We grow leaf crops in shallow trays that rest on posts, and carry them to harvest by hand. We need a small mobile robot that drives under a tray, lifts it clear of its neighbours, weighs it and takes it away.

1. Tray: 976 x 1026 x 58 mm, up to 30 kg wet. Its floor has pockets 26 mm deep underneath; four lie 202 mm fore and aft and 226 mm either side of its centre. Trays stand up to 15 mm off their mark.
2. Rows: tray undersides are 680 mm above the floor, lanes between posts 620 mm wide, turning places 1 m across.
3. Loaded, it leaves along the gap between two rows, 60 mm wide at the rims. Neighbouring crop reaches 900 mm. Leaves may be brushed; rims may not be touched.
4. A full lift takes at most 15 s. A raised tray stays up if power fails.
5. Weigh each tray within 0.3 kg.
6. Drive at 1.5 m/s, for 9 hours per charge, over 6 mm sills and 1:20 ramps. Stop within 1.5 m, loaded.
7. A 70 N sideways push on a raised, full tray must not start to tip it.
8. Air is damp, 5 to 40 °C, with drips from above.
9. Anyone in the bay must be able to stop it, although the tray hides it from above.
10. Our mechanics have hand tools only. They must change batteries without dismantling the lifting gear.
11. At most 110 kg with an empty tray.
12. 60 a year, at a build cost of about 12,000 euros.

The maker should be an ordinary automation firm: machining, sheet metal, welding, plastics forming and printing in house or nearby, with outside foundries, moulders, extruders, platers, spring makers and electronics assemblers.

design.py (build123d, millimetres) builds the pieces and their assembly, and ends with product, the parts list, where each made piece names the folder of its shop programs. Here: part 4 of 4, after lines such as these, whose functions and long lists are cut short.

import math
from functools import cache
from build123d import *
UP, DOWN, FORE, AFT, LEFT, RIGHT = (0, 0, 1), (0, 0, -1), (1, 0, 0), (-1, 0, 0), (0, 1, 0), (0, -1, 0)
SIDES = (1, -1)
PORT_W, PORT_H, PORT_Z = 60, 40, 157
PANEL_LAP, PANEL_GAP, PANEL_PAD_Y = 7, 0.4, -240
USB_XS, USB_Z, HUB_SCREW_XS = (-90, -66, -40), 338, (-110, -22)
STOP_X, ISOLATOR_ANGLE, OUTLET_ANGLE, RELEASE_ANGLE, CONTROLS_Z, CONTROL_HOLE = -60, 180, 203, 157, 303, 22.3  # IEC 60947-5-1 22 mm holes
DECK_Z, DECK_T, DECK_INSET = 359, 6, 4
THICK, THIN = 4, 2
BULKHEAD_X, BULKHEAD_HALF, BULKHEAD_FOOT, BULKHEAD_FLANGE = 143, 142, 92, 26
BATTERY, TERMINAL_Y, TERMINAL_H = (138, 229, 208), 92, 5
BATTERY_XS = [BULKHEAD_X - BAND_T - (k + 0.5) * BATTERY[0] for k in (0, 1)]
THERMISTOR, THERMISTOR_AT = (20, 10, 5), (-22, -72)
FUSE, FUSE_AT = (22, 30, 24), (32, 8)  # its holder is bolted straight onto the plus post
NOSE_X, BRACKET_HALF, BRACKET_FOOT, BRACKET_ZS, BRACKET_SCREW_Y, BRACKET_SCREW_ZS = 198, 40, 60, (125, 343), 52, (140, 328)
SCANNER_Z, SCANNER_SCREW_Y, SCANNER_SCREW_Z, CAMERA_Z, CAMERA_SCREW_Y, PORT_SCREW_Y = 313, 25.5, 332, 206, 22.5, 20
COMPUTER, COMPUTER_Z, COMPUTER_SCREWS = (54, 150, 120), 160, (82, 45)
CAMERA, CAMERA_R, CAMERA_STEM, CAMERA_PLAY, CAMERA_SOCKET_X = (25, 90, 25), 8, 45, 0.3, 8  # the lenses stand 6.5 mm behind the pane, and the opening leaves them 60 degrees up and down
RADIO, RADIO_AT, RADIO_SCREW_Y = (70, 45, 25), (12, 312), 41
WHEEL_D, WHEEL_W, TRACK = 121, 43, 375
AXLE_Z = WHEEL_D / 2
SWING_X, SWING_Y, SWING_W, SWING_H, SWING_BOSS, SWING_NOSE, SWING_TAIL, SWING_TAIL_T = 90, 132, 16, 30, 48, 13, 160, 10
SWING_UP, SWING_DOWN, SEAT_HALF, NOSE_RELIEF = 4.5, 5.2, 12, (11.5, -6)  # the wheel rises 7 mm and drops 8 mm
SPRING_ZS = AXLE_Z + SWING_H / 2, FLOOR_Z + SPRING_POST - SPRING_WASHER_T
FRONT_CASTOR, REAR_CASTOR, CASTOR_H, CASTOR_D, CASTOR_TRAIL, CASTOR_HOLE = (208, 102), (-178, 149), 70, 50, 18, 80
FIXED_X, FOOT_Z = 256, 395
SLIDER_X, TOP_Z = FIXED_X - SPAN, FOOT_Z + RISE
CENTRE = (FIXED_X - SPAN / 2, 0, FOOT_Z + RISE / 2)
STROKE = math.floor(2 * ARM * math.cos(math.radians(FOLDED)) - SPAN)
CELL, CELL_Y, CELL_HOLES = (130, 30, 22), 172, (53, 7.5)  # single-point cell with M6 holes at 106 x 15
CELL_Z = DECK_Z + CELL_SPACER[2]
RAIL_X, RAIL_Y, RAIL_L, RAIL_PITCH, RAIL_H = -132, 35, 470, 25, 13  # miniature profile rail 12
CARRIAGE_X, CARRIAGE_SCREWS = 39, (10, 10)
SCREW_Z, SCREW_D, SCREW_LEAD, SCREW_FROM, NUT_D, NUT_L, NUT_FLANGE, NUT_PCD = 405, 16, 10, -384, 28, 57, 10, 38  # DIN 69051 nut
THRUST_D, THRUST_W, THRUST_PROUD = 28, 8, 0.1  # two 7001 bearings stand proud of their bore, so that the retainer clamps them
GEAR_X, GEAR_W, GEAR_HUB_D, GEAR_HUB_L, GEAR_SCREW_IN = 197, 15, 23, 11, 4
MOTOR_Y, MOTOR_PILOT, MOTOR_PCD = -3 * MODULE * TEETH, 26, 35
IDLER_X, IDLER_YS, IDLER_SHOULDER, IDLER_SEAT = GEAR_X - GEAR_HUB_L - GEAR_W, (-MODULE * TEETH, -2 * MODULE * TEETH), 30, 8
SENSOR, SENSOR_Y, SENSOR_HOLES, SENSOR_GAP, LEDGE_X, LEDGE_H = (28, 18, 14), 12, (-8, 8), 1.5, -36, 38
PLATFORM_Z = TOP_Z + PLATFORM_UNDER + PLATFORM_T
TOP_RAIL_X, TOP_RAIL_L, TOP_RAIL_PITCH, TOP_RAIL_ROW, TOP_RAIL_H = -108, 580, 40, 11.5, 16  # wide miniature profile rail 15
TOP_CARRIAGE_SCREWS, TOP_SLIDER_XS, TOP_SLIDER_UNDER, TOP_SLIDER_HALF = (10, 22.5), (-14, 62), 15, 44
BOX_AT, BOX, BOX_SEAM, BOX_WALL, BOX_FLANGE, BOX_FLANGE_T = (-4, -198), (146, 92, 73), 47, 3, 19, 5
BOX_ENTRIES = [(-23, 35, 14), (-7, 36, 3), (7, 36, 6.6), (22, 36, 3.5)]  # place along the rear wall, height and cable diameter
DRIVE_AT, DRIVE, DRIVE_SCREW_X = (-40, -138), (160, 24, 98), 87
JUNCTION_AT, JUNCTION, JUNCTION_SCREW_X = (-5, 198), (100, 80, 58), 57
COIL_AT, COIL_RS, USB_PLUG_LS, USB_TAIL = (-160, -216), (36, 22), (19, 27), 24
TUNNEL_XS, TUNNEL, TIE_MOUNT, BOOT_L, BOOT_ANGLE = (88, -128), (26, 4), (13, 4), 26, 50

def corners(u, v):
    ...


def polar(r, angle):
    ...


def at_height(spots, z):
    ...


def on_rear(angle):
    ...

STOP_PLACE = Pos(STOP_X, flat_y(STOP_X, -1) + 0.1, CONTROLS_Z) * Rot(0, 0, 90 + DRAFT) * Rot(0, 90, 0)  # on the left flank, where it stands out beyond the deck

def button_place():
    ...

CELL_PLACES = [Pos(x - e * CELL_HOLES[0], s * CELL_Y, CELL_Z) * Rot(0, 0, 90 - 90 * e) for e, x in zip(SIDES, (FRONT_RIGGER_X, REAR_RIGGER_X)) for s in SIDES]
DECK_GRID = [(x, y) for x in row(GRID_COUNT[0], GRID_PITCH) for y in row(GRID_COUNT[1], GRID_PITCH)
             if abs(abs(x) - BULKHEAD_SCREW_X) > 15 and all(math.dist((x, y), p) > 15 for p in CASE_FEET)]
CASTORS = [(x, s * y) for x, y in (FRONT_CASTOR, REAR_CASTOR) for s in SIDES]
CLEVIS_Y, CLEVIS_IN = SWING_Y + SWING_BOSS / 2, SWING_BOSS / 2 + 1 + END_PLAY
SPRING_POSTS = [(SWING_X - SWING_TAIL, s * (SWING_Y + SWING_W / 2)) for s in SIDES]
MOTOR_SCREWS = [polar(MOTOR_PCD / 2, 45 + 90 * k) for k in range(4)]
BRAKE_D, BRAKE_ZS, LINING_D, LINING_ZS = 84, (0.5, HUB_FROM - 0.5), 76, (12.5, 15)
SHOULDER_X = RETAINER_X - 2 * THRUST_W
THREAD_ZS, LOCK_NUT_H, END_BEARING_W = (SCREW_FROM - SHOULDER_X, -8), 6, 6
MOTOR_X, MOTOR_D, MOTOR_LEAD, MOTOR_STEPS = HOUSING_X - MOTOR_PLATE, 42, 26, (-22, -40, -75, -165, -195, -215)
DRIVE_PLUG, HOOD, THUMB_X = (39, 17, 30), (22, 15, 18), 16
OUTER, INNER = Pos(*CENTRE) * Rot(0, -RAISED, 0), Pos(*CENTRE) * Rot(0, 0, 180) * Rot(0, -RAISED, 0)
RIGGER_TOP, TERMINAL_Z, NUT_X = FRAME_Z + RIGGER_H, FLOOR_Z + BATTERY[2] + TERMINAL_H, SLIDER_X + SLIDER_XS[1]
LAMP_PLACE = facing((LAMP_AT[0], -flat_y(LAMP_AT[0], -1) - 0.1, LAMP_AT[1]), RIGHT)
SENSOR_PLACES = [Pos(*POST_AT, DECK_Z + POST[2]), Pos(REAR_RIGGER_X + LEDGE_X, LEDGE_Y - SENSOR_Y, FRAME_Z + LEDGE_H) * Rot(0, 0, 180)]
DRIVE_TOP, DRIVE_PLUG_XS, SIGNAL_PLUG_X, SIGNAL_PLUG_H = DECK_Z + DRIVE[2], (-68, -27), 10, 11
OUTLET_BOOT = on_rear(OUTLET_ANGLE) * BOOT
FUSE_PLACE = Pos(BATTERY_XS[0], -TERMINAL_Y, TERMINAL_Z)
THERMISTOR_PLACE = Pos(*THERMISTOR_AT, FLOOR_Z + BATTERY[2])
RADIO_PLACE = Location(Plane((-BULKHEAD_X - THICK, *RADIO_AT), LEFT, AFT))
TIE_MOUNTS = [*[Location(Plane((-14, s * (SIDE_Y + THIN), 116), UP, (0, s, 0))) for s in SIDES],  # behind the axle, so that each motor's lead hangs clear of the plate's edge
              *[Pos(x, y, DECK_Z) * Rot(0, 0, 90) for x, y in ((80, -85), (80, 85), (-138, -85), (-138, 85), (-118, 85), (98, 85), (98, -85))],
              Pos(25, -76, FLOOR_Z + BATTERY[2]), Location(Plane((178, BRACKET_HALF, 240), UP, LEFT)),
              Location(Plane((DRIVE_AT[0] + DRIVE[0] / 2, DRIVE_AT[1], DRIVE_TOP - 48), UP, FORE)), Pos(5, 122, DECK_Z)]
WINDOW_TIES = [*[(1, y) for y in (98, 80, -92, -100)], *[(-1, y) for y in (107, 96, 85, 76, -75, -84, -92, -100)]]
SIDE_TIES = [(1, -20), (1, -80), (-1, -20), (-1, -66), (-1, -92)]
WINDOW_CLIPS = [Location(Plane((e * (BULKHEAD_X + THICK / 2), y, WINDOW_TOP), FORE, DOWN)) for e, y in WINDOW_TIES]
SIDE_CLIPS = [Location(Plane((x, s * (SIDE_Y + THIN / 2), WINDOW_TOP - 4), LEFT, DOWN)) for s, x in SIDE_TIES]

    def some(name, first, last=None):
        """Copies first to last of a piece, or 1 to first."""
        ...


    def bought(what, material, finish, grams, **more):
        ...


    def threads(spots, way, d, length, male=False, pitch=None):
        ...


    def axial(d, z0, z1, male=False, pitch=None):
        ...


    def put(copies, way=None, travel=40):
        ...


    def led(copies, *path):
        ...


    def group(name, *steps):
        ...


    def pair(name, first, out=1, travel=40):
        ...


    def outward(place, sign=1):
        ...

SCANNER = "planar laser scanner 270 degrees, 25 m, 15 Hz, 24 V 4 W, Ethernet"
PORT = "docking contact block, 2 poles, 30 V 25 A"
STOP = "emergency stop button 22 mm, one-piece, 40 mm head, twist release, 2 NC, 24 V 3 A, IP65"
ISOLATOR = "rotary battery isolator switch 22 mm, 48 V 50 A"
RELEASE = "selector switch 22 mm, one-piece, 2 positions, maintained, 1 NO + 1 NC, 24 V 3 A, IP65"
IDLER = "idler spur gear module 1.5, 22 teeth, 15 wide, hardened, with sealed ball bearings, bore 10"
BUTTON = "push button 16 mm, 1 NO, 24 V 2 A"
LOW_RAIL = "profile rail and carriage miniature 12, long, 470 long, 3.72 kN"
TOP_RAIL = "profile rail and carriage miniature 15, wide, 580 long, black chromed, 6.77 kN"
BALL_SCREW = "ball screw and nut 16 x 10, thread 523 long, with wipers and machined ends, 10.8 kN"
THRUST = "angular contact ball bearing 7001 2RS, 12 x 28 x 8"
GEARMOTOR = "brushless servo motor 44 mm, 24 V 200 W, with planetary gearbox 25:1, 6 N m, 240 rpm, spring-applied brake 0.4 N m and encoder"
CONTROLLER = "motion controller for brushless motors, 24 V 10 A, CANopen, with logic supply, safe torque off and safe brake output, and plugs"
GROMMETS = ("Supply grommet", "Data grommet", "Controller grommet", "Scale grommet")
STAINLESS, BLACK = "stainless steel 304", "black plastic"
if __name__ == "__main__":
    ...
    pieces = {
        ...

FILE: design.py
        "Seam strip": bought("EPDM strip 12 x 1.5, self-adhesive along one edge", "rubber EPDM", "black rubber", 7),
        "Battery fuse": bought("insulated battery terminal fuse holder M6, with lead and fuse 30 A 58 V, breaking 2 kA", "PA6", BLACK, 45),
        "Terminal boot": bought("clip-on insulating boot for a 16 mm battery post", "rubber EPDM", "black rubber", 4),
        "Battery band": bought("battery strap of polyester webbing 50 x 1, hook and loop, with pull loop", "fabric", "black fabric", 70, flexible=True),
        "Battery thermistor": bought("self-adhesive battery temperature sensor, NTC 10k, with lead", "PA6", BLACK, 3),
        "Radio stop receiver": bought("safety radio stop receiver for worn transmitters, PL d, 24 V 1 W, 2 relay contacts 24 V 3 A, with inner aerial and lead", "ABS", BLACK, 110),
        "Spring post": bought("shoulder screw 10 x 90, M8, ISO 7379, 12.9", "alloy steel 12.9", "blackened steel", 69, threads=axial(8, 0, -13, True)),
        "Pivot screw": bought("shoulder screw 10 x 10, M8, ISO 7379, A2, with thread lock", STAINLESS, "stainless steel", 24, threads=axial(8, 0, -13, True)),
        "Idler screw": bought("shoulder screw 10 x 30, M8, ISO 7379, 12.9, with thread lock", "alloy steel 12.9", "blackened steel", 32, threads=axial(8, 0, -13, True)),
        **{name: bought(f"flanged plain bush {d} x {d + 2} x {length}, flange {d + 8}, plastic", "filled pa6 with solid lubricant", "dark grey plastic", 1)
           for name, d, length in [("Swing bush", 10, 15), ("Foot bush", 10, 15), ("Slider bush", 10, 9), ("Upper bush", 12, 15), ("Centre bush", 12, 9)]},
        "Small circlip": bought("shaft circlip DIN 471 10 x 1", "spring steel", "blackened steel", 0.4, flexible=True),
        "Circlip": bought("shaft circlip DIN 471 12 x 1", "spring steel", "blackened steel", 0.5, flexible=True),
        "Battery": bought("sealed lead-acid battery 12 V 55 Ah, group 22NF, with handle", "lead in ABS", "dark grey plastic", 17000,
                          threads=threads([(0, s * TERMINAL_Y, BATTERY[2] + TERMINAL_H) for s in SIDES], DOWN, 6, 12)),
        "Computer": bought("fanless computer 24 V 35 W with Ethernet, USB and CAN", "aluminium", "#1b1b1d anodised", 1300),
        "Laser scanner": bought(SCANNER, "aluminium", "black paint", 200, threads=threads([(-30, s * SCANNER_SCREW_Y, SCANNER_SCREW_Z - SCANNER_Z) for s in SIDES], FORE, 3, 5)),
        "Laser scanner hood": bought(SCANNER, "PC", BLACK, 50),
        "Depth camera": bought("stereo depth camera 90 x 25 x 25, USB 5 V 2 W", "aluminium", "aluminium", 72, threads=threads([(0, s * CAMERA_SCREW_Y, 0) for s in SIDES], FORE, 3, 5)),
        "Charge block": bought(PORT, "PA6", BLACK, 150, threads=threads([(0, s * PORT_SCREW_Y, 0) for s in SIDES], FORE, 4, 6)),
        "Charge contact": bought(PORT, "copper", "nickel", 5),
        "Emergency stop": bought(STOP, "PA6", "yellow plastic", 24, threads=axial(22, 0, -13, True, 1)),
        "Emergency stop head": bought(STOP, "PA6", "red plastic", 9),
        "Isolator": bought(ISOLATOR, "PA6", BLACK, 45, threads=axial(22, 0, -13, True, 1)),
        "Isolator knob": bought(ISOLATOR, "PA6", "red plastic", 3),
        "Brake release switch": bought(RELEASE, "PA6", BLACK, 25, threads=axial(22, 0, -13, True, 1)),
        "Brake release knob": bought(RELEASE, "PA6", BLACK, 3),
        "Accessory socket": bought("circular panel socket 22 mm, 6 poles, 14 A, IP67", "PA6", BLACK, 15, threads=axial(22, 0, -13, True, 1)),
        "Panel nut": bought("panel ring nut M22 x 1", "PA6", BLACK, 1, threads=axial(22, -5, 0, False, 1)),
        "Power button": bought(BUTTON, STAINLESS, "stainless steel", 14, threads=axial(16, 0, -12, True, 1)),
        "Power button cap": bought(BUTTON, "PA6", BLACK, 0.1),
        "Power button nut": bought("panel ring nut M16 x 1", "brass", "nickel", 3, threads=axial(16, 0, 3, False, 1)),
        "USB hub": bought("panel USB hub, 3 ports, 5 V", "ABS", BLACK, 35),
        "Short USB plug": bought("angled USB-A plug, short", "PVC", BLACK, 5),
        "Long USB plug": bought("angled USB-A plug, long", "PVC", BLACK, 6),
        "Radio dongle": bought("USB Wi-Fi radio dongle, 5 V", "ABS", "#f1f2f5 plastic", 3),
        "Status lamp": bought("panel LED 4 mm, green, 2 V 10 mA, with leads", "PC", "green plastic", 0.5),
        "Dowel": bought("hardened dowel pin 6 m6 x 16, stainless steel C1, ISO 8734", "stainless steel 420", "ground steel", 3.5),
        "Arm dowel": bought("hardened dowel pin 6 m6 x 40, stainless steel C1, ISO 8734", "stainless steel 420", "ground steel", 8.8),
        "Gear key": bought("parallel key DIN6885 A 3 x 3 x 16, steel C45", "steel C45", "steel", 1),
        "Load cell": bought("single-point load cell 50 kg, 130 x 30 x 22, 2 mV/V", "aluminium", "aluminium", 200, threads=threads(corners(*CELL_HOLES), UP, 6, CELL[2])),
        "Lower rail": bought(LOW_RAIL, "stainless steel 420", "blackened steel", 305),
        "Lower carriage": bought(LOW_RAIL, "stainless steel 420", "blackened steel", 54, threads=threads(at_height(corners(*CARRIAGE_SCREWS), RAIL_H), DOWN, 3, 3.7)),
        "Upper rail": bought(TOP_RAIL, "stainless steel 420", "blackened steel", 1660),
        "Upper carriage": bought(TOP_RAIL, "stainless steel 420", "ground steel", 143, threads=threads(at_height(corners(*TOP_CARRIAGE_SCREWS), TOP_RAIL_H), DOWN, 4, 4.7)),
        "Stop buffer": bought("self-adhesive polyurethane buffer pad 16 x 11 x 5, 90 Shore A", "polyurethane", "black rubber", 1.1),
        "Stop pad": bought("self-adhesive polyurethane buffer pad 14 x 10 x 4, 90 Shore A", "polyurethane", "black rubber", 0.7),
        "Ball screw": bought(BALL_SCREW, "bearing steel", "dark steel", 830,
                             threads=axial(SCREW_D, *THREAD_ZS, True, SCREW_LEAD) + axial(12, 2 * THRUST_W - 1, 2 * THRUST_W + LOCK_NUT_H + 0.5, True, 1)),
        "Ball nut": bought(BALL_SCREW, "bearing steel", "grey steel", 241, threads=axial(SCREW_D, NUT_FLANGE - NUT_L, NUT_FLANGE, False, SCREW_LEAD)),
        "Thrust bearing outer ring": bought(THRUST, "bearing steel", "steel", 12),
        "Thrust bearing inner ring": bought(THRUST, "bearing steel", "steel", 11),
        "Lock nut": bought("self-locking bearing nut M12 x 1", "steel", "blackened steel", 7, threads=axial(12, 0, LOCK_NUT_H, False, 1)),
        "Lift gearhead": bought(GEARMOTOR, STAINLESS, "stainless steel", 520, threads=threads(MOTOR_SCREWS, DOWN, 4, 10)),
        "Gearhead ring": bought(GEARMOTOR, "aluminium", "#1b1b1d anodised", 14),
        "Lift motor": bought(GEARMOTOR, STAINLESS, "stainless steel", 750),
        "Lift brake": bought(GEARMOTOR, "steel", "blackened steel", 180),
        "Lift encoder": bought(GEARMOTOR, "PA6", BLACK, 25),
        "Gearhead shaft": bought(GEARMOTOR, "steel", "steel", 45),
        "Drive gear": bought("spur gear module 1.5, 22 teeth, 15 wide, hardened, with hub, bore 10, keyway", "steel C45", "blackened steel", 110,
                             threads=threads([(GEAR_HUB_D / 2, 0, GEAR_SCREW_IN)], AFT, 4, 5.1)),
        "Idler gear": bought(IDLER, "steel C45", "blackened steel", 68),
        "Idler bearing": bought(IDLER, "bearing steel", "steel", 12),
        "Idler spacer": bought("steel spacer ring 10.2 x 14 x 8", "steel", "blackened steel", 4.5),
        "Limit sensor": bought("inductive limit switch, block type, 4 mm, PNP NC, 24 V", "PBT", "#f1f2f5 plastic", 15),  # it sees a screw head across a gap, and is never touched
        "Motion controller": bought(CONTROLLER, "aluminium", "#2f5fae paint", 420),
        "Controller plug": bought(CONTROLLER, "PA6", BLACK, 20),
        "Plug thumbscrew": bought(CONTROLLER, "brass", "nickel", 3),
        "Controller socket": bought(CONTROLLER, "brass", "nickel", 8),
        "Signal plug": bought(CONTROLLER, "PA6", BLACK, 6),
        "Junction box": bought("summing junction box for 4 load cells, IP65", "ABS", BLACK, 220),
        "Accessory plug": bought("angled circular plug, 6 poles, 14 A, IP67", "PA6", BLACK, 20),
        "Bulkhead clip": bought("edge clip with cable tie mount, for sheet of 3 to 6 mm", "PA6", BLACK, 0.5),
        "Side clip": bought("edge clip with cable tie mount, for sheet of 1 to 3 mm", "PA6", BLACK, 0.5),
        "Tie mount": bought("self-adhesive cable tie mount 13 x 13", "PA6", BLACK, 0.4),
        **{name: bought(f"strain relief grommet for {d} mm cable", "rubber EPDM", "black rubber", 1) for name, (_, _, d) in zip(GROMMETS, BOX_ENTRIES)},
    }

    HUB_PARTS = ("Hub rotor", "Hub brake disc", "Hub magnets", "Hub inner bearing", "Hub outer bearing", "Tyre")
    HANDS = {1: "left", 2: "right"}
    SWING_ARMS = {k: f"{hand.title()} swing arm-1" for k, hand in HANDS.items()}
    bodies = {
        "frame": [],
        "slider": ["Lower slider-1", "Ball nut-1", *some("Lower carriage", 2), *some("Slider screw", 8), *some("Block screw", 4), *some("Pivot screw", 2)],
        "inner arm": ["Arm foot-1", "Inner arm-1", "Right cheek-1", "Left cheek-1", *some("Foot screw", 2), *some("Cheek screw", 3), *some("Arm dowel", 4), *some("Foot bush", 2), *some("Upper bush", 2), *some("Centre bush", 2)],
        "outer arm": ["Outer arm-1", "Target screw-1", "Plain washer-2", "Centre pin-1", *some("Slider bush", 2), *some("Upper bush", 3, 4), *some("Circlip", 2)],
        "platform": ["Platform-1", "Top block-1", "Top pin-1", "Upper rail-1", "Tray-1", *some("Circlip", 3, 4), *some("Short cap screw", 16), *some("Countersunk screw", 9, 16),
                     *some("Locator", 4), "Pin screw-1"],
        "upper slider": ["Upper slider-1", "Upper carriage-1", "Slider pin-1", "Pin screw-2", *some("Circlip", 5, 6), *some("Cap screw", 5, 8)],
        "screw": ["Ball screw-1", "Lock nut-1", "Drive gear-1", "Gear key-1", "Set screw-1", "End bearing inner ring-1", "Small circlip-5", *some("Thrust bearing inner ring", 2)],
        "motor shaft": ["Gearhead shaft-1", "Drive gear-2", "Gear key-2", "Set screw-2"],
        **{f"idler {k}": [f"Idler gear-{k}"] for k in (1, 2)},
        **{f"{hand} swing arm": [SWING_ARMS[k], f"Hub stator-{k}", f"Hub brake-{k}", f"Swing bush-{k}", f"Swing bush-{k + 2}", *some("Hub screw", 4 * k - 3, 4 * k)] for k, hand in HANDS.items()},
        **{f"{hand} wheel": [f"{part}-{k}" for part in HUB_PARTS] for k, hand in HANDS.items()},
        **{f"castor {part} {k}": [f"Castor {part}-{k}"] for part in ("fork", "wheel") for k in range(1, 5)},
    }

    def hinge(name, on, moves, at, axis=LEFT, **more):
        return {"name": name, "type": "hinge", "on": on, "moves": moves, "at": list(at), "axis": list(axis), **more}

    joints = [
        {"name": "lift", "type": "slide", "on": "frame", "moves": "slider", "at": [SLIDER_X, 0, SCREW_Z], "axis": list(FORE), "range": [-STROKE, 0]},
        hinge("foot pivot", "frame", "inner arm", (FIXED_X, 0, FOOT_Z)),
        hinge("centre pivot", "inner arm", "outer arm", CENTRE),
        hinge("top pivot", "outer arm", "platform", (FIXED_X, 0, TOP_Z)),
        {"name": "upper slide", "type": "slide", "on": "platform", "moves": "upper slider", "at": [SLIDER_X, 0, TOP_Z], "axis": list(FORE), "range": [-STROKE, 0]},
        hinge("ball screw", "frame", "screw", (SHOULDER_X, 0, SCREW_Z), FORE),
        *[hinge(f"idler {k}", "frame", f"idler {k}", (IDLER_X, y, SCREW_Z), FORE) for k, y in enumerate(IDLER_YS, 1)],
        hinge("gearhead", "frame", "motor shaft", (MOTOR_X, MOTOR_Y, SCREW_Z), FORE),
        *[hinge(f"{hand} suspension", "frame", f"{hand} swing arm", (SWING_X, s * CLEVIS_Y, AXLE_Z), range=[-SWING_DOWN, SWING_UP]) for s, hand in zip(SIDES, HANDS.values())],
        *[hinge(f"{hand} wheel", f"{hand} swing arm", f"{hand} wheel", (0, s * TRACK / 2, AXLE_Z)) for s, hand in zip(SIDES, HANDS.values())],
        *[hinge(f"castor swivel {k}", "frame", f"castor fork {k}", (x, y, CASTOR_H), UP) for k, (x, y) in enumerate(CASTORS, 1)],
        *[hinge(f"castor axle {k}", f"castor fork {k}", f"castor wheel {k}", (x - CASTOR_TRAIL, y, CASTOR_D / 2)) for k, (x, y) in enumerate(CASTORS, 1)],
    ]

    def joined(copies, hosts, how):
        hosts = [hosts] * len(copies) if isinstance(hosts, str) else hosts
        return [[copy, host, how] for copy, host in zip(copies, hosts)]

    joins = [
        *joined(some("Standoff", 14), ["Side plate-1"] * 4 + ["Side plate-2"] * 4 + ["Battery strap-1"] * 6, "press"),  # clinched into the bare sheet before it is coated
        *joined(some("Swing bush", 4), [*SWING_ARMS.values()] * 2, "press"),
        *joined(some("Foot bush", 2), "Arm foot-1", "press"),
        *joined(some("Slider bush", 2), "Outer arm-1", "press"),
        *joined(some("Charge contact", 2), "Charge block-1", "press"),  # they come fitted in the bought block
        *joined(some("Upper bush", 4), ["Left cheek-1", "Right cheek-1"] + ["Outer arm-1"] * 2, "press"),
        *joined(some("Centre bush", 2), "Inner arm-1", "press"),
        *joined(some("Dowel", 7), ["Front outrigger-1"] * 2 + ["Beam-1"] * 4 + ["Drive housing-1"], "press"),
        *joined(some("Arm dowel", 4), "Inner arm-1", "press"),
        *joined(some("Cleat insert", 10), some("Floor cleat", 4) + some("Deck cleat", 4) + ["Stop bracket-1"] * 2, "press"),  # knurled inserts, melted in
        *joined(some("Small insert", 12), ["Service panel-1"] * 2 + ["Interface box-1"] * 10, "press"),  # knurled inserts, melted in
        *joined([*some("Floor cleat", 2), *some("Splice", 2), "Camera window-1"], "Front skirt-1", "glue"),
        *joined(["Front skirt-1", *some("Splice", 2), *some("Splice", 6, 7)], "Front cover-1", "glue"),
        *joined(["Front cover-1", "Front deck gasket-1", *some("Deck cleat", 2), *some("Splice", 6, 7)], "Brow-1", "glue"),
        *joined(["Rear cover-1", *some("Floor cleat", 3, 4), *some("Splice", 3, 5), *some("Seam strip", 2)], "Rear skirt-1", "glue"),
        *joined([*some("Deck cleat", 3, 4), *some("Splice", 3, 5), *some("Slot end", 2), "Service panel-1", "Stop bracket-1", "Rear deck gasket-1"], "Rear cover-1", "glue"),
        *joined(["Short USB plug-1", "Long USB plug-1", "Radio dongle-1"], "USB hub-1", "press"),  # plugged in, and held by the sockets' springs
        *joined(some("Tie mount", len(TIE_MOUNTS)), some("Side plate", 2) + ["Deck-1"] * 7 + ["Battery-1", "Sensor bracket-1", "Motion controller-1", "Deck-1"], "glue"),
        *joined(some("Bulkhead clip", 12), ["Bulkhead-1"] * 4 + ["Portal-1"] * 8, "clamp"),
        *joined(some("Side clip", 5), ["Side plate-1"] * 2 + ["Side plate-2"] * 3, "clamp"),
        *joined(some("Terminal boot", 4), ["Battery-1"] * 2 + ["Battery-2"] * 2, "clamp"),
        *joined(some("Bump buffer", 2), some("Spring post", 2), "press"),
        *[["Battery band-1", copy, "tie"] for copy in some("Battery", 2)],
        ["Battery thermistor-1", "Battery-2", "glue"],
        *joined(some("Swing buffer", 2), "Floor plate-1", "glue"),
        ["Accessory plug-1", "Accessory socket-1", "press"],  # plugged in, and locked by its coupling ring
        ["Battery pad-1", "Battery door-1", "glue"],
        ["Status lamp-1", "Service panel-1", "glue"],
        ["Stop buffer-1", "Drive housing-1", "glue"],
        *joined(some("Stop pad", 2), "End block-1", "glue"),
        ["Tray-1", "Platform-1", "rests"],
    ]

    def wheel_steps(k, s):
        out, into = (0, s, 0), (0, -s, 0)
        return [group(f"{HANDS[k]} drive", put(SWING_ARMS[k]), put(f"Swing bush-{k}", into), put(f"Swing bush-{k + 2}", out),
                      put([f"{part}-{k}" for part in ("Hub stator", "Hub brake", *HUB_PARTS)], out), put(some("Hub screw", 4 * k - 3, 4 * k), into)),
                put(f"@{HANDS[k]} drive", UP, 120), put(f"Swing pin-{k}", out, 90), put(f"Small circlip-{k}", into, 10), put(f"Small circlip-{k + 2}", out, 10)]

    def side_steps(k, s):
        out, posts = (0, s, 0), (4 * k - 3, 4 * k)
        return [group(f"{HANDS[k]} side", put(f"Side plate-{k}"), put(some("Standoff", *posts), (0, -s, 0)), put([f"Wheel board-{k}", f"Tie mount-{k}"], out), put(some("Small screw", *posts), out)),
                put(f"@{HANDS[k]} side", UP, 260)]

    def control_steps(copies, nut, place):
        return [put(copies, outward(place), 50), put(nut, outward(place, -1), 35)]

    def idler_steps(k):
        return [put(f"Idler spacer-{k}", FORE), put([f"Idler gear-{k}", f"Idler bearing-{k}"], FORE), put(f"Idler screw-{k}", FORE, 50)]

    BLADE_WAY = list(INNER.x_axis.direction)
    order = [
        put("Floor plate-1"), put(some("Castor bridge", 2) + some("Castor block", 2) + some("Clevis", 2) + some("Swing buffer", 2), UP),
        put(some("Floor screw", 8) + some("Castor screw", 8) + some("Clevis screw", 8), UP),
        *[put([f"Castor {part}-{k}" for part in ("head", "fork", "wheel")], DOWN, 60) for k in range(1, 5)], put(some("Castor nut", 4), UP),
        *wheel_steps(1, 1), *wheel_steps(2, -1), put(some("Wheel spring", 2), UP), put(some("Bump buffer", 2), UP, 70), put(some("Spring washer", 2), UP), put(some("Spring post", 2), UP, 90), put(some("Post nut", 2), DOWN, 20),
        put(["Bulkhead-1", "Portal-1", *some("Wheel arch", 2)], UP, 90), led(some("Floor screw", 9, 12), (0, 0, 60), (130, 0, 0)), led(some("Portal screw", 2), (0, 0, 60), (-130, 0, 0)),
        put(some("Floor screw", 13, 16), UP),
        *side_steps(1, 1), *side_steps(2, -1), put(some("Sheet screw", 6), AFT, 20), put(some("Sheet screw", 7, 12), FORE, 20),
        led(some("Bulkhead clip", 4), (0, 0, -10), (60, 0, 0)), led(some("Bulkhead clip", 5, 12), (0, 0, -10), (-60, 0, 0)),
        led(some("Side clip", 2), (0, 0, -10), (0, 60, 0)), led(some("Side clip", 3, 5), (0, 0, -10), (0, -60, 0)),
        group("strap", put("Battery strap-1"), put(some("Standoff", 9, 14), DOWN)), put("@strap", UP, 110),
        put(some("Sheet screw", 13, 14), AFT, 20), put(some("Sheet screw", 15, 16), FORE, 20),
        put("Power board-1", UP, 100), put(some("Small screw", 9, 14), UP), put("Radio stop receiver-1", AFT), put(some("Sheet screw", 31, 32), AFT),
        group("pack", put("Battery-1"), put("Battery-2", AFT), {"put": ["Battery band-1"], "in_place": "wound"}, put(["Tie mount-10", "Battery fuse-1", "Battery thermistor-1"], UP),
              put(some("Terminal bolt", 4), UP), put(some("Terminal boot", 4), UP)),
        put("@pack", AFT, 430),
        group("door", put("Battery door-1"), put("Battery pad-1", FORE), put("Computer-1", AFT), put(some("Sheet screw", 17, 20), AFT, 70)), put("@door", AFT, 130), put(some("Door screw", 4), AFT, 70),
        group("sensors", put("Sensor bracket-1"), put("Tie mount-11", LEFT), put(["Laser scanner-1", "Laser scanner hood-1"], FORE), put("Camera hood-1", FORE), put("Depth camera-1", FORE),
              put(["Charge block-1", *some("Charge contact", 2)], FORE), put(some("Small screw", 19, 20) + some("Sheet screw", 25, 26), AFT, 60), put(some("Camera screw", 2), AFT, 110)),
        put("@sensors", FORE), put(some("Sheet screw", 21, 24), FORE, 60),
        group("front skin", put("Front skirt-1"), put("Camera window-1", AFT), put("Front cover-1", UP), put("Brow-1", UP),
              put(some("Splice", 2) + some("Splice", 6, 7) + some("Floor cleat", 2) + some("Deck cleat", 2), AFT),
              put(some("Cleat insert", 2), DOWN), put([*some("Cleat insert", 5, 6), "Front deck gasket-1"], UP)),
        put("@front skin", FORE, 260),
        group("panel", put("Service panel-1"), put(some("Small insert", 2), LEFT), put("USB hub-1", LEFT), put(some("Small screw", 21, 22), LEFT), put("Status lamp-1", RIGHT),
              *control_steps(["Power button-1", "Power button cap-1"], "Power button nut-1", button_place())),
        group("rear skin", put("Rear skirt-1"), put(some("Splice", 3, 5) + some("Floor cleat", 3, 4), FORE), put("Rear cover-1", AFT), put("@panel", LEFT), put(some("Deck cleat", 3, 4) + some("Slot end", 2), FORE),
              put("Stop bracket-1", RIGHT), put(some("Seam strip", 2), FORE), put(some("Cleat insert", 3, 4), DOWN), put([*some("Cleat insert", 7, 10), "Rear deck gasket-1"], UP),
              *control_steps(["Emergency stop-1", "Emergency stop head-1"], "Panel nut-1", STOP_PLACE),
              *control_steps(["Isolator-1", "Isolator knob-1"], "Panel nut-2", on_rear(ISOLATOR_ANGLE)),
              *control_steps("Accessory socket-1", "Panel nut-3", on_rear(OUTLET_ANGLE)),
              *control_steps(["Brake release switch-1", "Brake release knob-1"], "Panel nut-4", on_rear(RELEASE_ANGLE))),
        put("@rear skin", AFT, 340), put(some("Cleat washer", 4), DOWN, 25), put(some("Cover screw", 4), DOWN, 25),
        put("Short USB plug-1", RIGHT), put(["Long USB plug-1", "Radio dongle-1"], RIGHT),
        group("deck", put("Deck-1"), put(some("Blanking screw", len(DECK_GRID)), UP), put(some("Cell spacer", 4) + some("Tie mount", 3, 9) + ["Tie mount-13"], UP), put(some("Load cell", 4), UP), put(some("Cell screw", 8), DOWN),
              put(some("Overload screw", 4), DOWN), put("Service screw-1", UP)),
        put("@deck", UP), put(some("Deck screw", 6) + some("Cleat washer", 5, 10), UP), put(some("Cover screw", 5, 10), UP),
        group("outer arm", put("Outer arm-1"), put("Plain washer-2", RIGHT), put("Target screw-1", RIGHT), *pair("Slider bush", 1, -1, 20), *pair("Upper bush", 3, -1, 20)),
        group("housing", put("Drive housing-1"), put("Stop buffer-1", AFT), put("Dowel-7", FORE)), group("end block", put("End block-1"), put(some("Stop pad", 2), FORE)),

        group("motor", put("Motor plate-1"), *idler_steps(2), put("Plain washer-1", AFT), put("Idler nut-1", AFT),
              put(["Lift gearhead-1", "Gearhead ring-1", "Lift motor-1", "Lift brake-1", "Lift encoder-1", "Gearhead shaft-1"], AFT, 60), put(some("Cap screw", 4), FORE, 20),
              put("Gear key-2", RIGHT), put("Drive gear-2", FORE, 30), put("Set screw-2", RIGHT)),
        group("lift frame", put("Beam-1"), put(some("Lower rail", 2), UP), put(some("Rail screw", 20), UP), put(some("Lower carriage", 2), FORE, 90), put("Lower slider-1", UP), put(some("Slider screw", 8), UP),
              put(["Ball screw-1", "Ball nut-1"], FORE, 680),
              put("@housing", FORE, 130), put("@end block", AFT, 60), put(some("Dowel", 3, 6), UP), put(some("Block screw", 5, 10), DOWN),
              *[put([f"Thrust bearing outer ring-{k}", f"Thrust bearing inner ring-{k}"], FORE, 60) for k in (1, 2)], put("Lock nut-1", FORE), put("Bearing retainer-1", FORE),
              put(some("Button screw", 2), FORE), put(["End bearing outer ring-1", "End bearing inner ring-1"], AFT), put("Small circlip-5", AFT), put(some("Block screw", 4), FORE, 25),
              put("@outer arm", UP, 80), *pair("Pivot screw", 1),
              put("Gear key-1", UP, 20), put("Drive gear-1", FORE, 30), put("Set screw-1", UP), *idler_steps(1),
              put(["Front outrigger-1", "Rear outrigger-1"], DOWN, 60), put(some("Dowel", 2), UP), led(some("Countersunk screw", 8), (0, 0, 80), (0, 250, 0)),
              put("Limit sensor-2", UP), put(some("Sensor screw", 3, 4), UP)),
        put("@lift frame", UP), put(some("Cell screw", 9, 16), UP),
        led(["@motor"], (8, 0, 0), (0, -8, 0), (0, 0, 60), (0, -300, 0)), led(some("Plate screw", 2), (-35, 0, 0), (0, 0, 60), (0, -300, 0)),
        put("Sensor post-1", UP), put(some("Short cap screw", 21, 22), UP), put("Limit sensor-1", UP), put(some("Sensor screw", 2), UP),
        group("blade", put("Inner arm-1"), *pair("Centre bush", 1), put(some("Arm dowel", 2), RIGHT)),
        group("foot", put("Arm foot-1"), *pair("Foot bush", 1)),
        put("@foot", list(INNER.z_axis.direction), 90), put("Foot pin-1", RIGHT, 230), put(some("Set screw", 3, 4), UP),
        put("@blade", BLADE_WAY, 320), put("Centre pin-1", RIGHT), *pair("Circlip", 1), put(some("Arm dowel", 3, 4), RIGHT, 90), put(some("Foot screw", 2), RIGHT, 90),
        put("Left cheek-1", LEFT), put("Right cheek-1", RIGHT), put(some("Cheek screw", 3), RIGHT, 90), *pair("Upper bush", 1, -1, 20),
        group("platform", put("Platform-1"), put("Upper rail-1", DOWN), put(some("Short cap screw", 16), DOWN), put("Upper carriage-1", FORE, 180), put("Upper slider-1", DOWN),
              put(some("Cap screw", 5, 8), DOWN), put("Top block-1", DOWN), put(some("Countersunk screw", 9, 12) + some("Locator", 4), UP), put(some("Countersunk screw", 13, 16), DOWN)),
        put("@platform", UP), put(["Top pin-1", "Slider pin-1"], RIGHT, 170), *pair("Circlip", 3), *pair("Circlip", 5), put(some("Pin screw", 2), DOWN, 15),
        led(["Gear guard-1"], (0, 0, 64), (0, -300, 0)), put(some("Guard screw", 2), LEFT), put(some("Guard screw", 3, 4), RIGHT),
        put(["Motion controller-1", "Controller socket-1", *some("Controller plug", 2), *some("Plug thumbscrew", 4), "Signal plug-1"], UP, 100), put("Junction box-1", UP),
        led(some("Sheet screw", 27, 28), (0, 0, 50), (0, -200, 0)), led(["Tie mount-12"], (10, 0, 0), (0, -200, 0)), led(some("Sheet screw", 29, 30), (0, 0, 80), (0, 150, 0)),
        group("box", put("Interface box-1"), put(some("Small insert", 3, 12), UP), put("Lift board-1", UP), put(some("Small screw", 15, 18), UP),
              put([f"{name}-1" for name in GROMMETS], AFT)),
        put("Accessory plug-1", outward(on_rear(OUTLET_ANGLE)), 60),
        put("@box", UP), put(some("Short cap screw", 17, 20), UP), put("Box lid-1", UP), put(some("Lid screw", 6), UP),
        put("Tray-1", UP),
    ]

    def header(board, ref):
        return {"board": board, "ref": ref}

    def end(on, by, at, out, **more):
        return {"on": on, "by": by, "at": list(at), "out": list(out), **more}

    def behind(on, by, place, depth, **more):
        return end(on, by, (place * Pos(0, 0, -depth)).position, outward(place, -1), row=UP, **more)

    def tie(on, place):
        return {"tie": on, "at": list((place * Pos(0, 0, TIE_MOUNT[1] + 3.5)).position), "along": list(place.x_axis.direction)}

    def mount(k):
        return tie(f"Tie mount-{k}", TIE_MOUNTS[k - 1])

    def entry(k):
        y, z, _ = BOX_ENTRIES[k]
        return {"by": f"{GROMMETS[k]}-1", "at": [BOX_AT[0] - BOX[0] / 2 + BOX_WALL / 2, BOX_AT[1] + y, DECK_Z + z], "along": FORE}

    def window(e, y):
        k = WINDOW_TIES.index((e, y))
        return tie(f"Bulkhead clip-{k + 1}", WINDOW_CLIPS[k])

    def side(s, x):
        k = SIDE_TIES.index((s, x))
        return tie(f"Side clip-{k + 1}", SIDE_CLIPS[k])

    def line(name, after, *way, wires=(), cable=None, cover=None):
        """A harness without branches: its way lists the first end, free lengths, points and holds, and the last end."""
        holds = {f"h{k}": hold for k, hold in enumerate(way[1:-1]) if isinstance(hold, dict)}
        via = ["a", *[f"h{k}" if isinstance(step, dict) else step for k, step in enumerate(way[1:-1])], "b"]
        return {"name": name, "after": after, "ends": {"a": way[0], "b": way[-1]}, "holds": holds, "runs": [{"via": via, **({"cover": cover} if cover else {})}],
                "wires": [[net, f"a.{a}", f"b.{b}", *rest] for net, a, b, *rest in wires], "cables": [{**cable, "from": "a", "to": "b"}] if cable else []}

    def cores(kind, d, nets, colours, amps):
        return {"kind": kind, "d": d, "cores": [[net, str(k), str(k), colour, amps] for k, (net, colour) in enumerate(zip(nets.split(), colours.split()), 1)]}

    def supply_and_bus(plus, size, amps, pin=2):
        return [(plus, pin, pin, f"{size} red", amps), ("GND", 3 - pin, 3 - pin, f"{size} black", amps), ("CANH", 3, 3, "AWG24 yellow", 0.05), ("CANL", 4, 4, "AWG24 green", 0.05)]

    def lift_wires(plus):
        return [*supply_and_bus(plus, "AWG16 silicone", 8), ("+24V_AUX", 5, 5, "AWG24 orange", 0.2), ("+24V_RUN", 6, 6, "AWG24 white", 0.05)]

    POWER, LIFT = "Power board-1", "Lift board-1"
    PORTS_X, PORTS_Z = -BULKHEAD_X - 2 * THICK - 30, COMPUTER_Z + COMPUTER[2] / 2
    USB = {"kind": "black USB cable", "d": 3, "amps": 0.5}
    BRIDGE, FOUR_BRIDGES = [cores("4x0.14 screened cable", 3.5, "+3V3 CELL+ CELL- GND", "red green white black", amps) for amps in (0.01, 0.04)]
    SWITCH = ("+24V brown", "LIMIT black", "GND blue")
    FEEDBACK = ("+3V3 red", "GND black", "HALL_A yellow", "HALL_B green", "HALL_C blue", "ENC_A white", "ENC_B orange")
    PHASES = ("PHASE_U yellow", "PHASE_V green", "PHASE_W blue")
    BRAKE = ("BRAKE+ brown", "BRAKE- grey")
    MOTOR_TAILS = {"left": (39, 85), "right": (56, 76)}  # from the tie to the power plug and to the sensor plug

    def wheel_harnesses(k, s):
        board, hand, outlet, bus = f"Wheel board-{k}", HANDS[k], f"J{4 + k}", f"J{10 + k}"
        return [{"name": f"{hand.title()} wheel supply", "after": "Small screw-9",
                 "ends": {"out": header(POWER, outlet), "bus": header(POWER, bus), "in": header(board, "J1"), "node": header(board, "J2")},
                 "holds": {"t": side(s, -20)},
                 "runs": [["out", 100, "t", 145, [0, s * 172, 285], "in"], {"via": ["bus", 110, "t", 140, [s * 22, s * 160, 285], "node"], "cover": "twisted"}],
                 "wires": [[f"+24V_{hand.upper()}>+24V", "out.2", "in.2", "AWG16 silicone red", 6.5], ["GND", "out.1", "in.1", "AWG16 silicone black", 6.5],
                           *[[net, f"bus.{n}", f"node.{n}", f"AWG24 {colour}", amps] for n, (net, colour, amps) in
                             enumerate((("CANH", "yellow", 0.05), ("CANL", "green", 0.05), ("GND", "black", 0.05), ("+24V_AUX", "orange", 0.05), ("+24V_RUN", "white", 0.7), ("+24V_FREE", "violet", 0.7)), 1)]]},
                {"name": f"{hand.title()} motor", "after": "Sheet screw-7",
                 "ends": {"motor": end(f"Hub brake-{k}", "lead", (22, s * (SWING_Y + SWING_W + BRAKE_ZS[0]), AXLE_Z + 26), (0, -s, 0)), "power": header(board, "J3"), "sense": header(board, "J4")},
                 "holds": {"t": mount(k)},
                 "runs": [["motor", 70, "t", MOTOR_TAILS[hand][0], "power"], ["t", MOTOR_TAILS[hand][1], [s * 12, s * 150, 150], "sense"]],
                 "wires": [*[[net, f"motor.{n}", f"power.{n}", f"AWG18 silicone {colour}", 7] for n, (net, colour) in enumerate(map(str.split, PHASES), 1)],
                           *[[net, f"motor.{n + 3}", f"sense.{n}", f"AWG26 silicone {colour}", 0.03] for n, (net, colour) in enumerate(map(str.split, FEEDBACK), 1)],
                           ["BRAKE_FEED", "motor.11", "sense.8", "AWG24 silicone brown", 0.7], ["BRAKE_COIL", "motor.12", "sense.9", "AWG24 silicone grey", 0.7]]}]

    def cell_line(k, socket, out, *way):
        place = CELL_PLACES[k - 1] * Pos(-CELL[0] / 2, 0, CELL[2] / 2)
        return line(f"Load cell {k}", "Sheet screw-29", end(f"Load cell-{k}", "lead", place.position, -place.x_axis.direction), *way, gland(socket, out), cable=BRIDGE)

    def gland(at, out):  # each cable goes through a gland of the bought box to its terminals
        return end("Junction box-1", "lead", (JUNCTION_AT[0] + at[0], JUNCTION_AT[1] + at[1], CELL_Z + CELL[2] / 2), out)

    def coil(turns, z):
        """Spare cable that lies on the deck behind the interface box."""
        return [[COIL_AT[0] + polar(COIL_RS[0], 180 - 60 * k)[0], COIL_AT[1] + polar(COIL_RS[1], 180 - 60 * k)[1], z + 0.6 * k] for k in range(6 * turns + 3)]

    # Supply rails
    #   BAT+        two 12 V batteries in series, behind the 30 A fuse on the plus post; BUS+ lies behind the shunt that measures the pack's own current
    #   DOCK+       28.8 V 12 A from the dock, through a 15 A fuse, an ideal diode and the charge switch to BUS+. It wakes the power board's controller, also with a flat pack or the isolator off.
    #               The switch is off unless that holds it on: it ends the charge at a tail of 1 A, at 28.8 V less 48 mV for each degree over 25 C, after 8 hours or at 45 C, and starts again when the pack has given 2 Ah
    #   +24V_FREE   from BUS+ through the brake release switch, 1.4 A (2.5 A fuse): it opens both wheel brakes without any controller, while the switch's other contact breaks +24V_RUN
    #   +24V        behind the isolator
    #   +24V_ON     behind the transistor that the power button turns on, and the power board drops on a long press or under 22 V; computer 1.5 A (4 A fuse)
    #   +24V_AUX    from +24V_ON, 0.5 A (1 A fuse): scanner, radio stop receiver, and the logic and encoders of all three drives, which keep their positions through a stop
    #   +24V_RUN    from +24V_ON through both contacts of the stop button and both of the radio stop, 1.6 A (2.5 A fuse): both drive relays, wheel brakes, wheel gate drivers, the lift's safe torque off
    #   +24V_DRIVE  behind two relays in series, with precharge; each wheel 6.5 A, 12 A peak (15 A fuses), lift 8 A (10 A fuse)
    #   +12V, +3V3  1 A converters, 3.3 V on every board and 12 V on the wheel boards; 5 V for camera, hub and radio comes from the computer's USB ports
    # Hub motors with their brakes, Hall sensors and encoders: wheel boards, by the motor harnesses
    # Lift motor and brake, and lift encoder: motion controller, by a cable each. All three brakes close when +24V_RUN drops
    # Limit sensors: motion controller. Load cells: junction box, then lift board. Stop button, brake release, battery thermistor, power button and status lamp: power board
    # The tray hides the stop button from above, so everyone in the bay wears a stop transmitter; the receiver also opens when it loses their signal
    # Scanner (Ethernet), camera and hub (USB): computer, which reaches the boards and the motion controller over CAN
    harnesses = [
        {"name": "Battery", "after": "Battery fuse-1",
         "ends": {"plus": end("Battery fuse-1", "lead", (FUSE_PLACE * Pos(*FUSE_AT, FUSE[2] - TERMINAL_H)).position, UP), "minus": end("Battery-2", "ring M6", (BATTERY_XS[1], -TERMINAL_Y, TERMINAL_Z), FORE, row=UP),
                  "in": header(POWER, "J1") | {"after": "@pack"}},
         "holds": {"t": mount(10)},
         "runs": [["plus", 125, [102, -78, 316], [85, -50, 328], "in"], ["minus", 85, "t", 145, [62, -66, 300], [68, -44, 328], "in"]],
         "wires": [["BAT+", "plus.1", "in.2", "AWG12 silicone red", 23], ["GND", "minus.1", "in.1", "AWG12 silicone black", 23]]},
        line("Battery link", "Battery fuse-1", end("Battery-1", "ring M6", (BATTERY_XS[0], TERMINAL_Y, TERMINAL_Z), AFT, row=UP), 125, [0, TERMINAL_Y, 272],
             end("Battery-2", "ring M6", (BATTERY_XS[1], TERMINAL_Y, TERMINAL_Z), FORE, row=UP), wires=[("BAT_MID", 1, 1, "AWG12 silicone blue", 23)]),
        line("Battery thermistor", "@pack", end("Battery thermistor-1", "lead", (THERMISTOR_PLACE * Pos(THERMISTOR[0] / 2, 0, THERMISTOR[2] / 2)).position, FORE), 80, [8, -64, 290], header(POWER, "J15"),
             wires=[("PACK_HEAT", 1, 1, "AWG26 white", 0.001), ("GND", 2, 2, "AWG26 black", 0.001)], cover="twisted"),
        *wheel_harnesses(1, 1), *wheel_harnesses(2, -1),
        line("Computer supply", "Door screw-1", header(POWER, "J8"), 203, [-10, 75, 300], [-90, 85, 305], window(-1, 85), 128, end("Computer-1", "Micro-Fit 2x2", (PORTS_X, 58, PORTS_Z), UP, row=LEFT),
             wires=supply_and_bus("+24V_PC", "AWG20", 1.5, pin=1), cover="twisted"),
        line("Scanner supply", "Sheet screw-21", header(POWER, "J9"), 150, window(1, 98), 85, end("Laser scanner-1", "M8 4", (NOSE_X + 8, 30, SCANNER_SCREW_Z), LEFT),
             cable={"kind": "2x0.25 cable", "d": 4.2, "cores": [["+24V_AUX", "1", "1", "brown", 0.2], ["GND", "2", "3", "blue", 0.2]]}),  # IEC 61076-2-104: plus on pin 1, 0 V on pin 3
        line("Dock", "Sheet screw-21", header(POWER, "J3"), 115, window(1, 80), 115, mount(11), 125, [200, 62, 170], end("Charge block-1", "lead", (NOSE_X + 14, PORT_W / 2 - 1, PORT_Z), LEFT),
             wires=[("DOCK+", 2, 2, "AWG16 silicone red", 12), ("GND", 1, 1, "AWG16 silicone black", 12)]),
        line("Scanner data", "Sheet screw-21", end("Laser scanner-1", "M8 4", (NOSE_X + 8, -30, SCANNER_SCREW_Z), RIGHT, keyed="D-coded"), 85, window(1, -100), 300, window(-1, -100), 115,
             end("Computer-1", "RJ45", (PORTS_X, -62, PORTS_Z), UP, row=LEFT), cable={"kind": "Cat6 slim patch cable", "d": 4, "amps": 0.05}),
        line("Camera data", "Sheet screw-21", end("Depth camera-1", "USB-C", (NOSE_X + CAMERA_STEM + CAMERA_SOCKET_X, -CAMERA[1] / 2, CAMERA_Z), RIGHT, row=UP, exit=AFT), 205, [190, -75, 225], [178, -90, 290], window(1, -92), 300, window(-1, -92), 120,
             end("Computer-1", "USB-A", (PORTS_X, -42, PORTS_Z), UP, row=FORE), cable=USB),
        line("Radio stop", "Sheet screw-31", header(POWER, "J14"), 110, window(-1, 76), 75, end("Radio stop receiver-1", "lead", (RADIO_PLACE * Pos(RADIO[0] / 2 - 12, 0, RADIO[2])).position, AFT, row=UP),
             wires=[(net, k, k, f"AWG22 {colour}", amps) for k, (net, colour, amps) in
                    enumerate((("+24V_AUX", "brown", 0.05), ("GND", "black", 0.05), ("STOP_OUT", "red", 1.6), ("RADIO_MID", "orange", 1.6), ("RADIO_MID", "orange", 1.6), ("RADIO_OUT", "white", 1.6)), 1)]),
        # The rear skin's wires have loops, so that it can be drawn back before they are unplugged
        line("Isolator", "@rear skin", header(POWER, "J2") | {"keyed": "black housings; the battery's are yellow, and the two leads cannot be joined"}, 261, [-10, 10, 335], window(-1, 96), 244, [-184, 98, 290], [-208, 70, 255], [-212, 25, 275], behind("Isolator-1", "screw", on_rear(ISOLATOR_ANGLE), 26, pitch=9),
             wires=[("BUS+", 1, 1, "AWG12 silicone red", 23), ("+24V", 2, 2, "AWG12 silicone red", 23)]),
        line("Stop button", "@rear skin", header(POWER, "J4"), 105, side(1, -80), 190, [-95, 155, 300], [-88, 165, 258], [-60, 175, 275], behind("Emergency stop-1", "ferrule", STOP_PLACE, 28, pitch=4.5),
             wires=[(net, k, k, f"AWG22 {colour}", 1.6) for k, net, colour in ((1, "+24V_STOP", "red"), (2, "STOP_MID", "orange"), (3, "STOP_MID", "orange"), (4, "STOP_OUT", "white"))]),
        line("Brake release", "@rear skin", header(POWER, "J13"), 150, window(-1, 107), 200, [-180, 130, 305], [-185, 140, 262], [-205, 108, 270], behind("Brake release switch-1", "ferrule", on_rear(RELEASE_ANGLE), 26, pitch=4.5),
             wires=[(net, a, b, f"AWG22 {colour}", 1.6) for a, b, net, colour in ((1, 1, "FREE_FEED", "red"), (2, 2, "+24V_FREE", "violet"), (4, 3, "RADIO_OUT", "orange"), (5, 4, "+24V_RUN", "white"))]),
        line("Lift outlet", "@rear skin", header(POWER, "J7"), 120, window(-1, -75), 200, [-180, -105, 300], [-185, -125, 262], [-205, -100, 270], behind("Accessory socket-1", "solder", on_rear(OUTLET_ANGLE), 16, pitch=3.5),
             wires=lift_wires("+24V_LIFT"), cover="twisted"),
        {"name": "Service panel", "after": "@rear skin",
         "ends": {"a": header(POWER, "J10"), "button": behind("Power button-1", "solder", button_place(), 26, pitch=6), "lamp": behind("Status lamp-1", "lead", LAMP_PLACE, 12)},
         "holds": {"t": side(-1, -92)},
         "runs": [{"via": ["a", 110, "t", 175, [-105, -170, 265], "button"], "cover": "twisted"}, {"via": ["t", 185, [-78, -175, 270], "lamp"], "cover": "twisted"}],
         "wires": [["BUTTON", "a.1", "button.1", "AWG24 white", 0.01], ["GND", "a.2", "button.2", "AWG24 black", 0.01],
                   ["STATUS_A", "a.3", "lamp.1", "AWG26 green", 0.01], ["GND", "a.4", "lamp.2", "AWG26 black", 0.01]]},
        line("Hub data", "@rear skin", end("USB hub-1", "lead", (USB_XS[1], PANEL_PAD_Y + 26, USB_Z), LEFT), 170, [-52, -170, 285], side(-1, -66), 100, window(-1, -84), 125,
             end("Computer-1", "USB-A", (PORTS_X, -24, PORTS_Z), UP, row=FORE), cable=USB),
        cell_line(1, (JUNCTION[0] / 2, -20), FORE, 62),
        cell_line(2, (30, -JUNCTION[1] / 2), RIGHT, 105, mount(3), 172, [TUNNEL_XS[0] - 8, 0, DECK_Z + 3], mount(4), 100),
        cell_line(3, (-JUNCTION[0] / 2, -20), AFT, 105),
        cell_line(4, (-35, -JUNCTION[1] / 2), RIGHT, 105, mount(5), 172, [TUNNEL_XS[1] - 8, 0, DECK_Z + 3], mount(6), 140),
        line("Scale", "Short cap screw-17", gland((-10, -JUNCTION[1] / 2), RIGHT), 145, mount(7), 310, [TUNNEL_XS[1] + 6, 30, DECK_Z + 3], [TUNNEL_XS[1] + 6, -45, DECK_Z + 3], [-128, -135, 385], entry(3), 85,
             header(LIFT, "J3") | {"fitted_in_place": True}, cable=FOUR_BRIDGES),
        {"name": "Lift supply", "after": "Short cap screw-17",
         "ends": {"a": end("Accessory socket-1", "M17 6", (OUTLET_BOOT * Pos(0, 0, BOOT_L)).position, outward(OUTLET_BOOT), drawn="Accessory plug-1"), "b": header(LIFT, "J1") | {"fitted_in_place": True}},
         "holds": {"g": entry(0)},
         "runs": [{"via": ["a", 315, [-283, -200, 339], [-238, -217, 378], [-157, -222, 400], "g"], "cover": "conduit 10"}, ["g", 70, "b"]],
         "wires": [[net, f"a.{a}", f"b.{b}", *rest] for net, a, b, *rest in lift_wires("+24V_LIFT>+24V")]},
        line("Controller supply", "Short cap screw-17", header(LIFT, "J2") | {"fitted_in_place": True, "keyed": "wired like its neighbour, so that the two may change places"}, 70, entry(2), 250,
             [-108, -180, 430], [-100, -154, 500], [-55, -140, 535], end("Motion controller-1", "pluggable 5.08 6", (DRIVE_PLUG_XS[1], DRIVE_AT[1], DRIVE_TOP + DRIVE_PLUG[2] + HOOD[2]), UP, drawn="Controller plug-2"),
             wires=lift_wires("+24V"), cover="braid"),
        line("Lift motor", "Sheet screw-29", end("Motion controller-1", "pluggable 5.08 5", (DRIVE_PLUG_XS[0] - DRIVE_PLUG[0] / 2, DRIVE_AT[1], DRIVE_TOP + 22), AFT, drawn="Controller plug-1"), 390,
             [-166, -138, 474], [-218, -120, 445], [-186, -102, 414], end("Lift motor-1", "lead", (MOTOR_X + MOTOR_STEPS[3], MOTOR_Y, SCREW_Z + MOTOR_LEAD), AFT),
             cable={"kind": "5x1 servo cable", "d": 9, "cores": [[net, str(k), str(k), colour, 7 if k < 4 else 0.4] for k, (net, colour) in enumerate(map(str.split, PHASES + BRAKE), 1)]}),
        line("Lift encoder", "Sheet screw-29", end("Motion controller-1", "Micro-Fit 2x4", (DRIVE_AT[0] - DRIVE[0] / 2, DRIVE_AT[1], DRIVE_TOP - 22), AFT, row=UP), 265,
             [-158, -122, 416], [-130, -100, 400], end("Lift encoder-1", "lead", (MOTOR_X + MOTOR_STEPS[5], MOTOR_Y, SCREW_Z - 6), AFT),
             cable={"kind": "7x0.14 screened cable", "d": 5.2, "cores": [[net, str(k), str(k), colour, 0.03] for k, (net, colour) in enumerate(map(str.split, FEEDBACK), 1)]}),
        {"name": "Limit sensors", "after": "Sheet screw-29",
         "ends": {"plug": end("Motion controller-1", "pluggable 3.81 6", (SIGNAL_PLUG_X, DRIVE_AT[1], DRIVE_TOP + SIGNAL_PLUG_H), UP, drawn="Signal plug-1"),
                  **{f"s{k}": end(f"Limit sensor-{k}", "lead", (place * Pos(-SENSOR[0] / 2, 0, SENSOR[2] / 2)).position, -place.x_axis.direction) for k, place in enumerate(SENSOR_PLACES, 1)}},
         "holds": {"t0": mount(13), "t1": mount(8), "t2": mount(9), "t3": mount(12)},
         "runs": [["s1", 95, "t0", 115, "t1", 172, [TUNNEL_XS[0] + 8, 30, DECK_Z + 3], [TUNNEL_XS[0] + 8, -30, DECK_Z + 3], "t2", 115, [70, -132, 378], "t3", 130, [35, -138, 500], "plug"],
                  {"via": ["plug", 405, [-25, -152, 515], [-136, -156, 458], [-218, -142, 440], [-255, -95, 425], "s2"], "cover": "white sleeve"}],
         "cables": [{"kind": "3x0.14 cable", "d": 3, "from": f"s{k}", "to": "plug", "cores": [[net + str(k) * (n == 2), str(n), str(n + 3 * k - 3), colour, 0.02] for n, (net, colour) in enumerate(map(str.split, SWITCH), 1)]}
                    for k in (1, 2)]},
        line("Scale data", "Short cap screw-17", end("USB hub-1", "USB-A", (USB_XS[0] - USB_TAIL, PANEL_PAD_Y - USB_PLUG_LS[0] + 3.5, USB_Z), AFT, drawn="Short USB plug-1"), 650, [-178, -250, 352], [-196, -236, 368], *coil(2, DECK_Z + 5),
             entry(1), 46, header(LIFT, "J4") | {"fitted_in_place": True}, cable=cores("3x0.14 cable, with a serial converter in its plug", 3, "GND HOST_TX HOST_RX", "black orange yellow", 0.01)),
        line("Controller data", "Short cap screw-17", end("USB hub-1", "USB-A", (USB_XS[1] - USB_TAIL, PANEL_PAD_Y - USB_PLUG_LS[1] + 3.5, USB_Z), AFT, drawn="Long USB plug-1"), 720, [-192, -252, 352], *coil(2, DECK_Z + 15),
             [-175, -150, 400], end("Motion controller-1", "micro USB", (DRIVE_AT[0] - DRIVE[0] / 2, DRIVE_AT[1], DECK_Z + 55), AFT, row=UP), cable=USB),
    ]

    product = {
        "name": "Greenhouse tray-lifting mobile robot",
        "yearly": 60,
        "pieces": pieces,
        "bodies": bodies,
        "joins": joins,
        "joints": joints,
        "loops": [{"between": ["outer arm", "slider"], "at": [SLIDER_X, 0, FOOT_Z], "axis": list(LEFT)},
                  {"between": ["inner arm", "upper slider"], "at": [SLIDER_X, 0, TOP_Z], "axis": list(LEFT)}],
        "couples": [{"follows": "ball screw", "drive": "lift", "ratio": -360 / SCREW_LEAD, "between": ["Ball screw-1", "Ball nut-1"], "unit": True},
                    {"follows": "idler 1", "drive": "ball screw", "ratio": -1, "between": ["Idler gear-1", "Drive gear-1"]},
                    {"follows": "idler 2", "drive": "idler 1", "ratio": -1, "between": ["Idler gear-2", "Idler gear-1"]},
                    {"follows": "gearhead", "drive": "idler 2", "ratio": -1, "between": ["Drive gear-2", "Idler gear-2"]}],
        "stops": [{"joint": f"{hand} suspension", "at": at, "between": [SWING_ARMS[k], f"{stop}-{k}"]} for k, hand in HANDS.items() for at, stop in ((SWING_UP, "Clevis"), (-SWING_DOWN, "Swing buffer"))],
        "springs": [{"copy": f"Wheel spring-{k}", "from": [f"{HANDS[k]} swing arm", [x, y, SPRING_ZS[0]]], "to": ["frame", [x, y, SPRING_ZS[1]]]}
                    for k, (x, y) in enumerate(SPRING_POSTS, 1)],
        "bends": [[f"Bump buffer-{k}", arm] for k, arm in SWING_ARMS.items()],
        "rolls": {"along": list(FORE), "wheels": [*[[f"{hand} wheel", f"Tyre-{k}"] for k, hand in HANDS.items()], *[[f"castor axle {k}", f"Castor wheel-{k}"] for k in range(1, 5)]]},
        "drives": [{"joint": "lift", "by": ["Lift motor-1", "Gearhead shaft-1"], "rated": 3200, "peak": 4200, "speed": 35, "brake": True},
                   *[{"joint": f"{hand} wheel", "by": [f"Hub stator-{k}", f"Hub rotor-{k}"], "rated": 5, "peak": 9, "speed": 1420, "brake": True} for k, hand in HANDS.items()]],
        "tools": [{"on": "Platform-1", "at": [0, 0, PLATFORM_Z], "payload_kg": 30}],
        "carries": [{"on": ["Platform-1"], "newtons": 300}],
        "tolerances": {"together": [["Beam", "Front outrigger"]]},
        "harnesses": harnesses,
        "order": order,
        "show": [{"move": {"lift": -STROKE}, "seconds": 2}, {"move": {"roll": 450}, "seconds": 1.2}, {"move": {"lift": 0}, "seconds": 2}, {"move": {"roll": 0}, "seconds": 1.2}],
        "spec": {"grams": 93000, "volts": 24, "watts": 110, "run_hours": 9},
    }
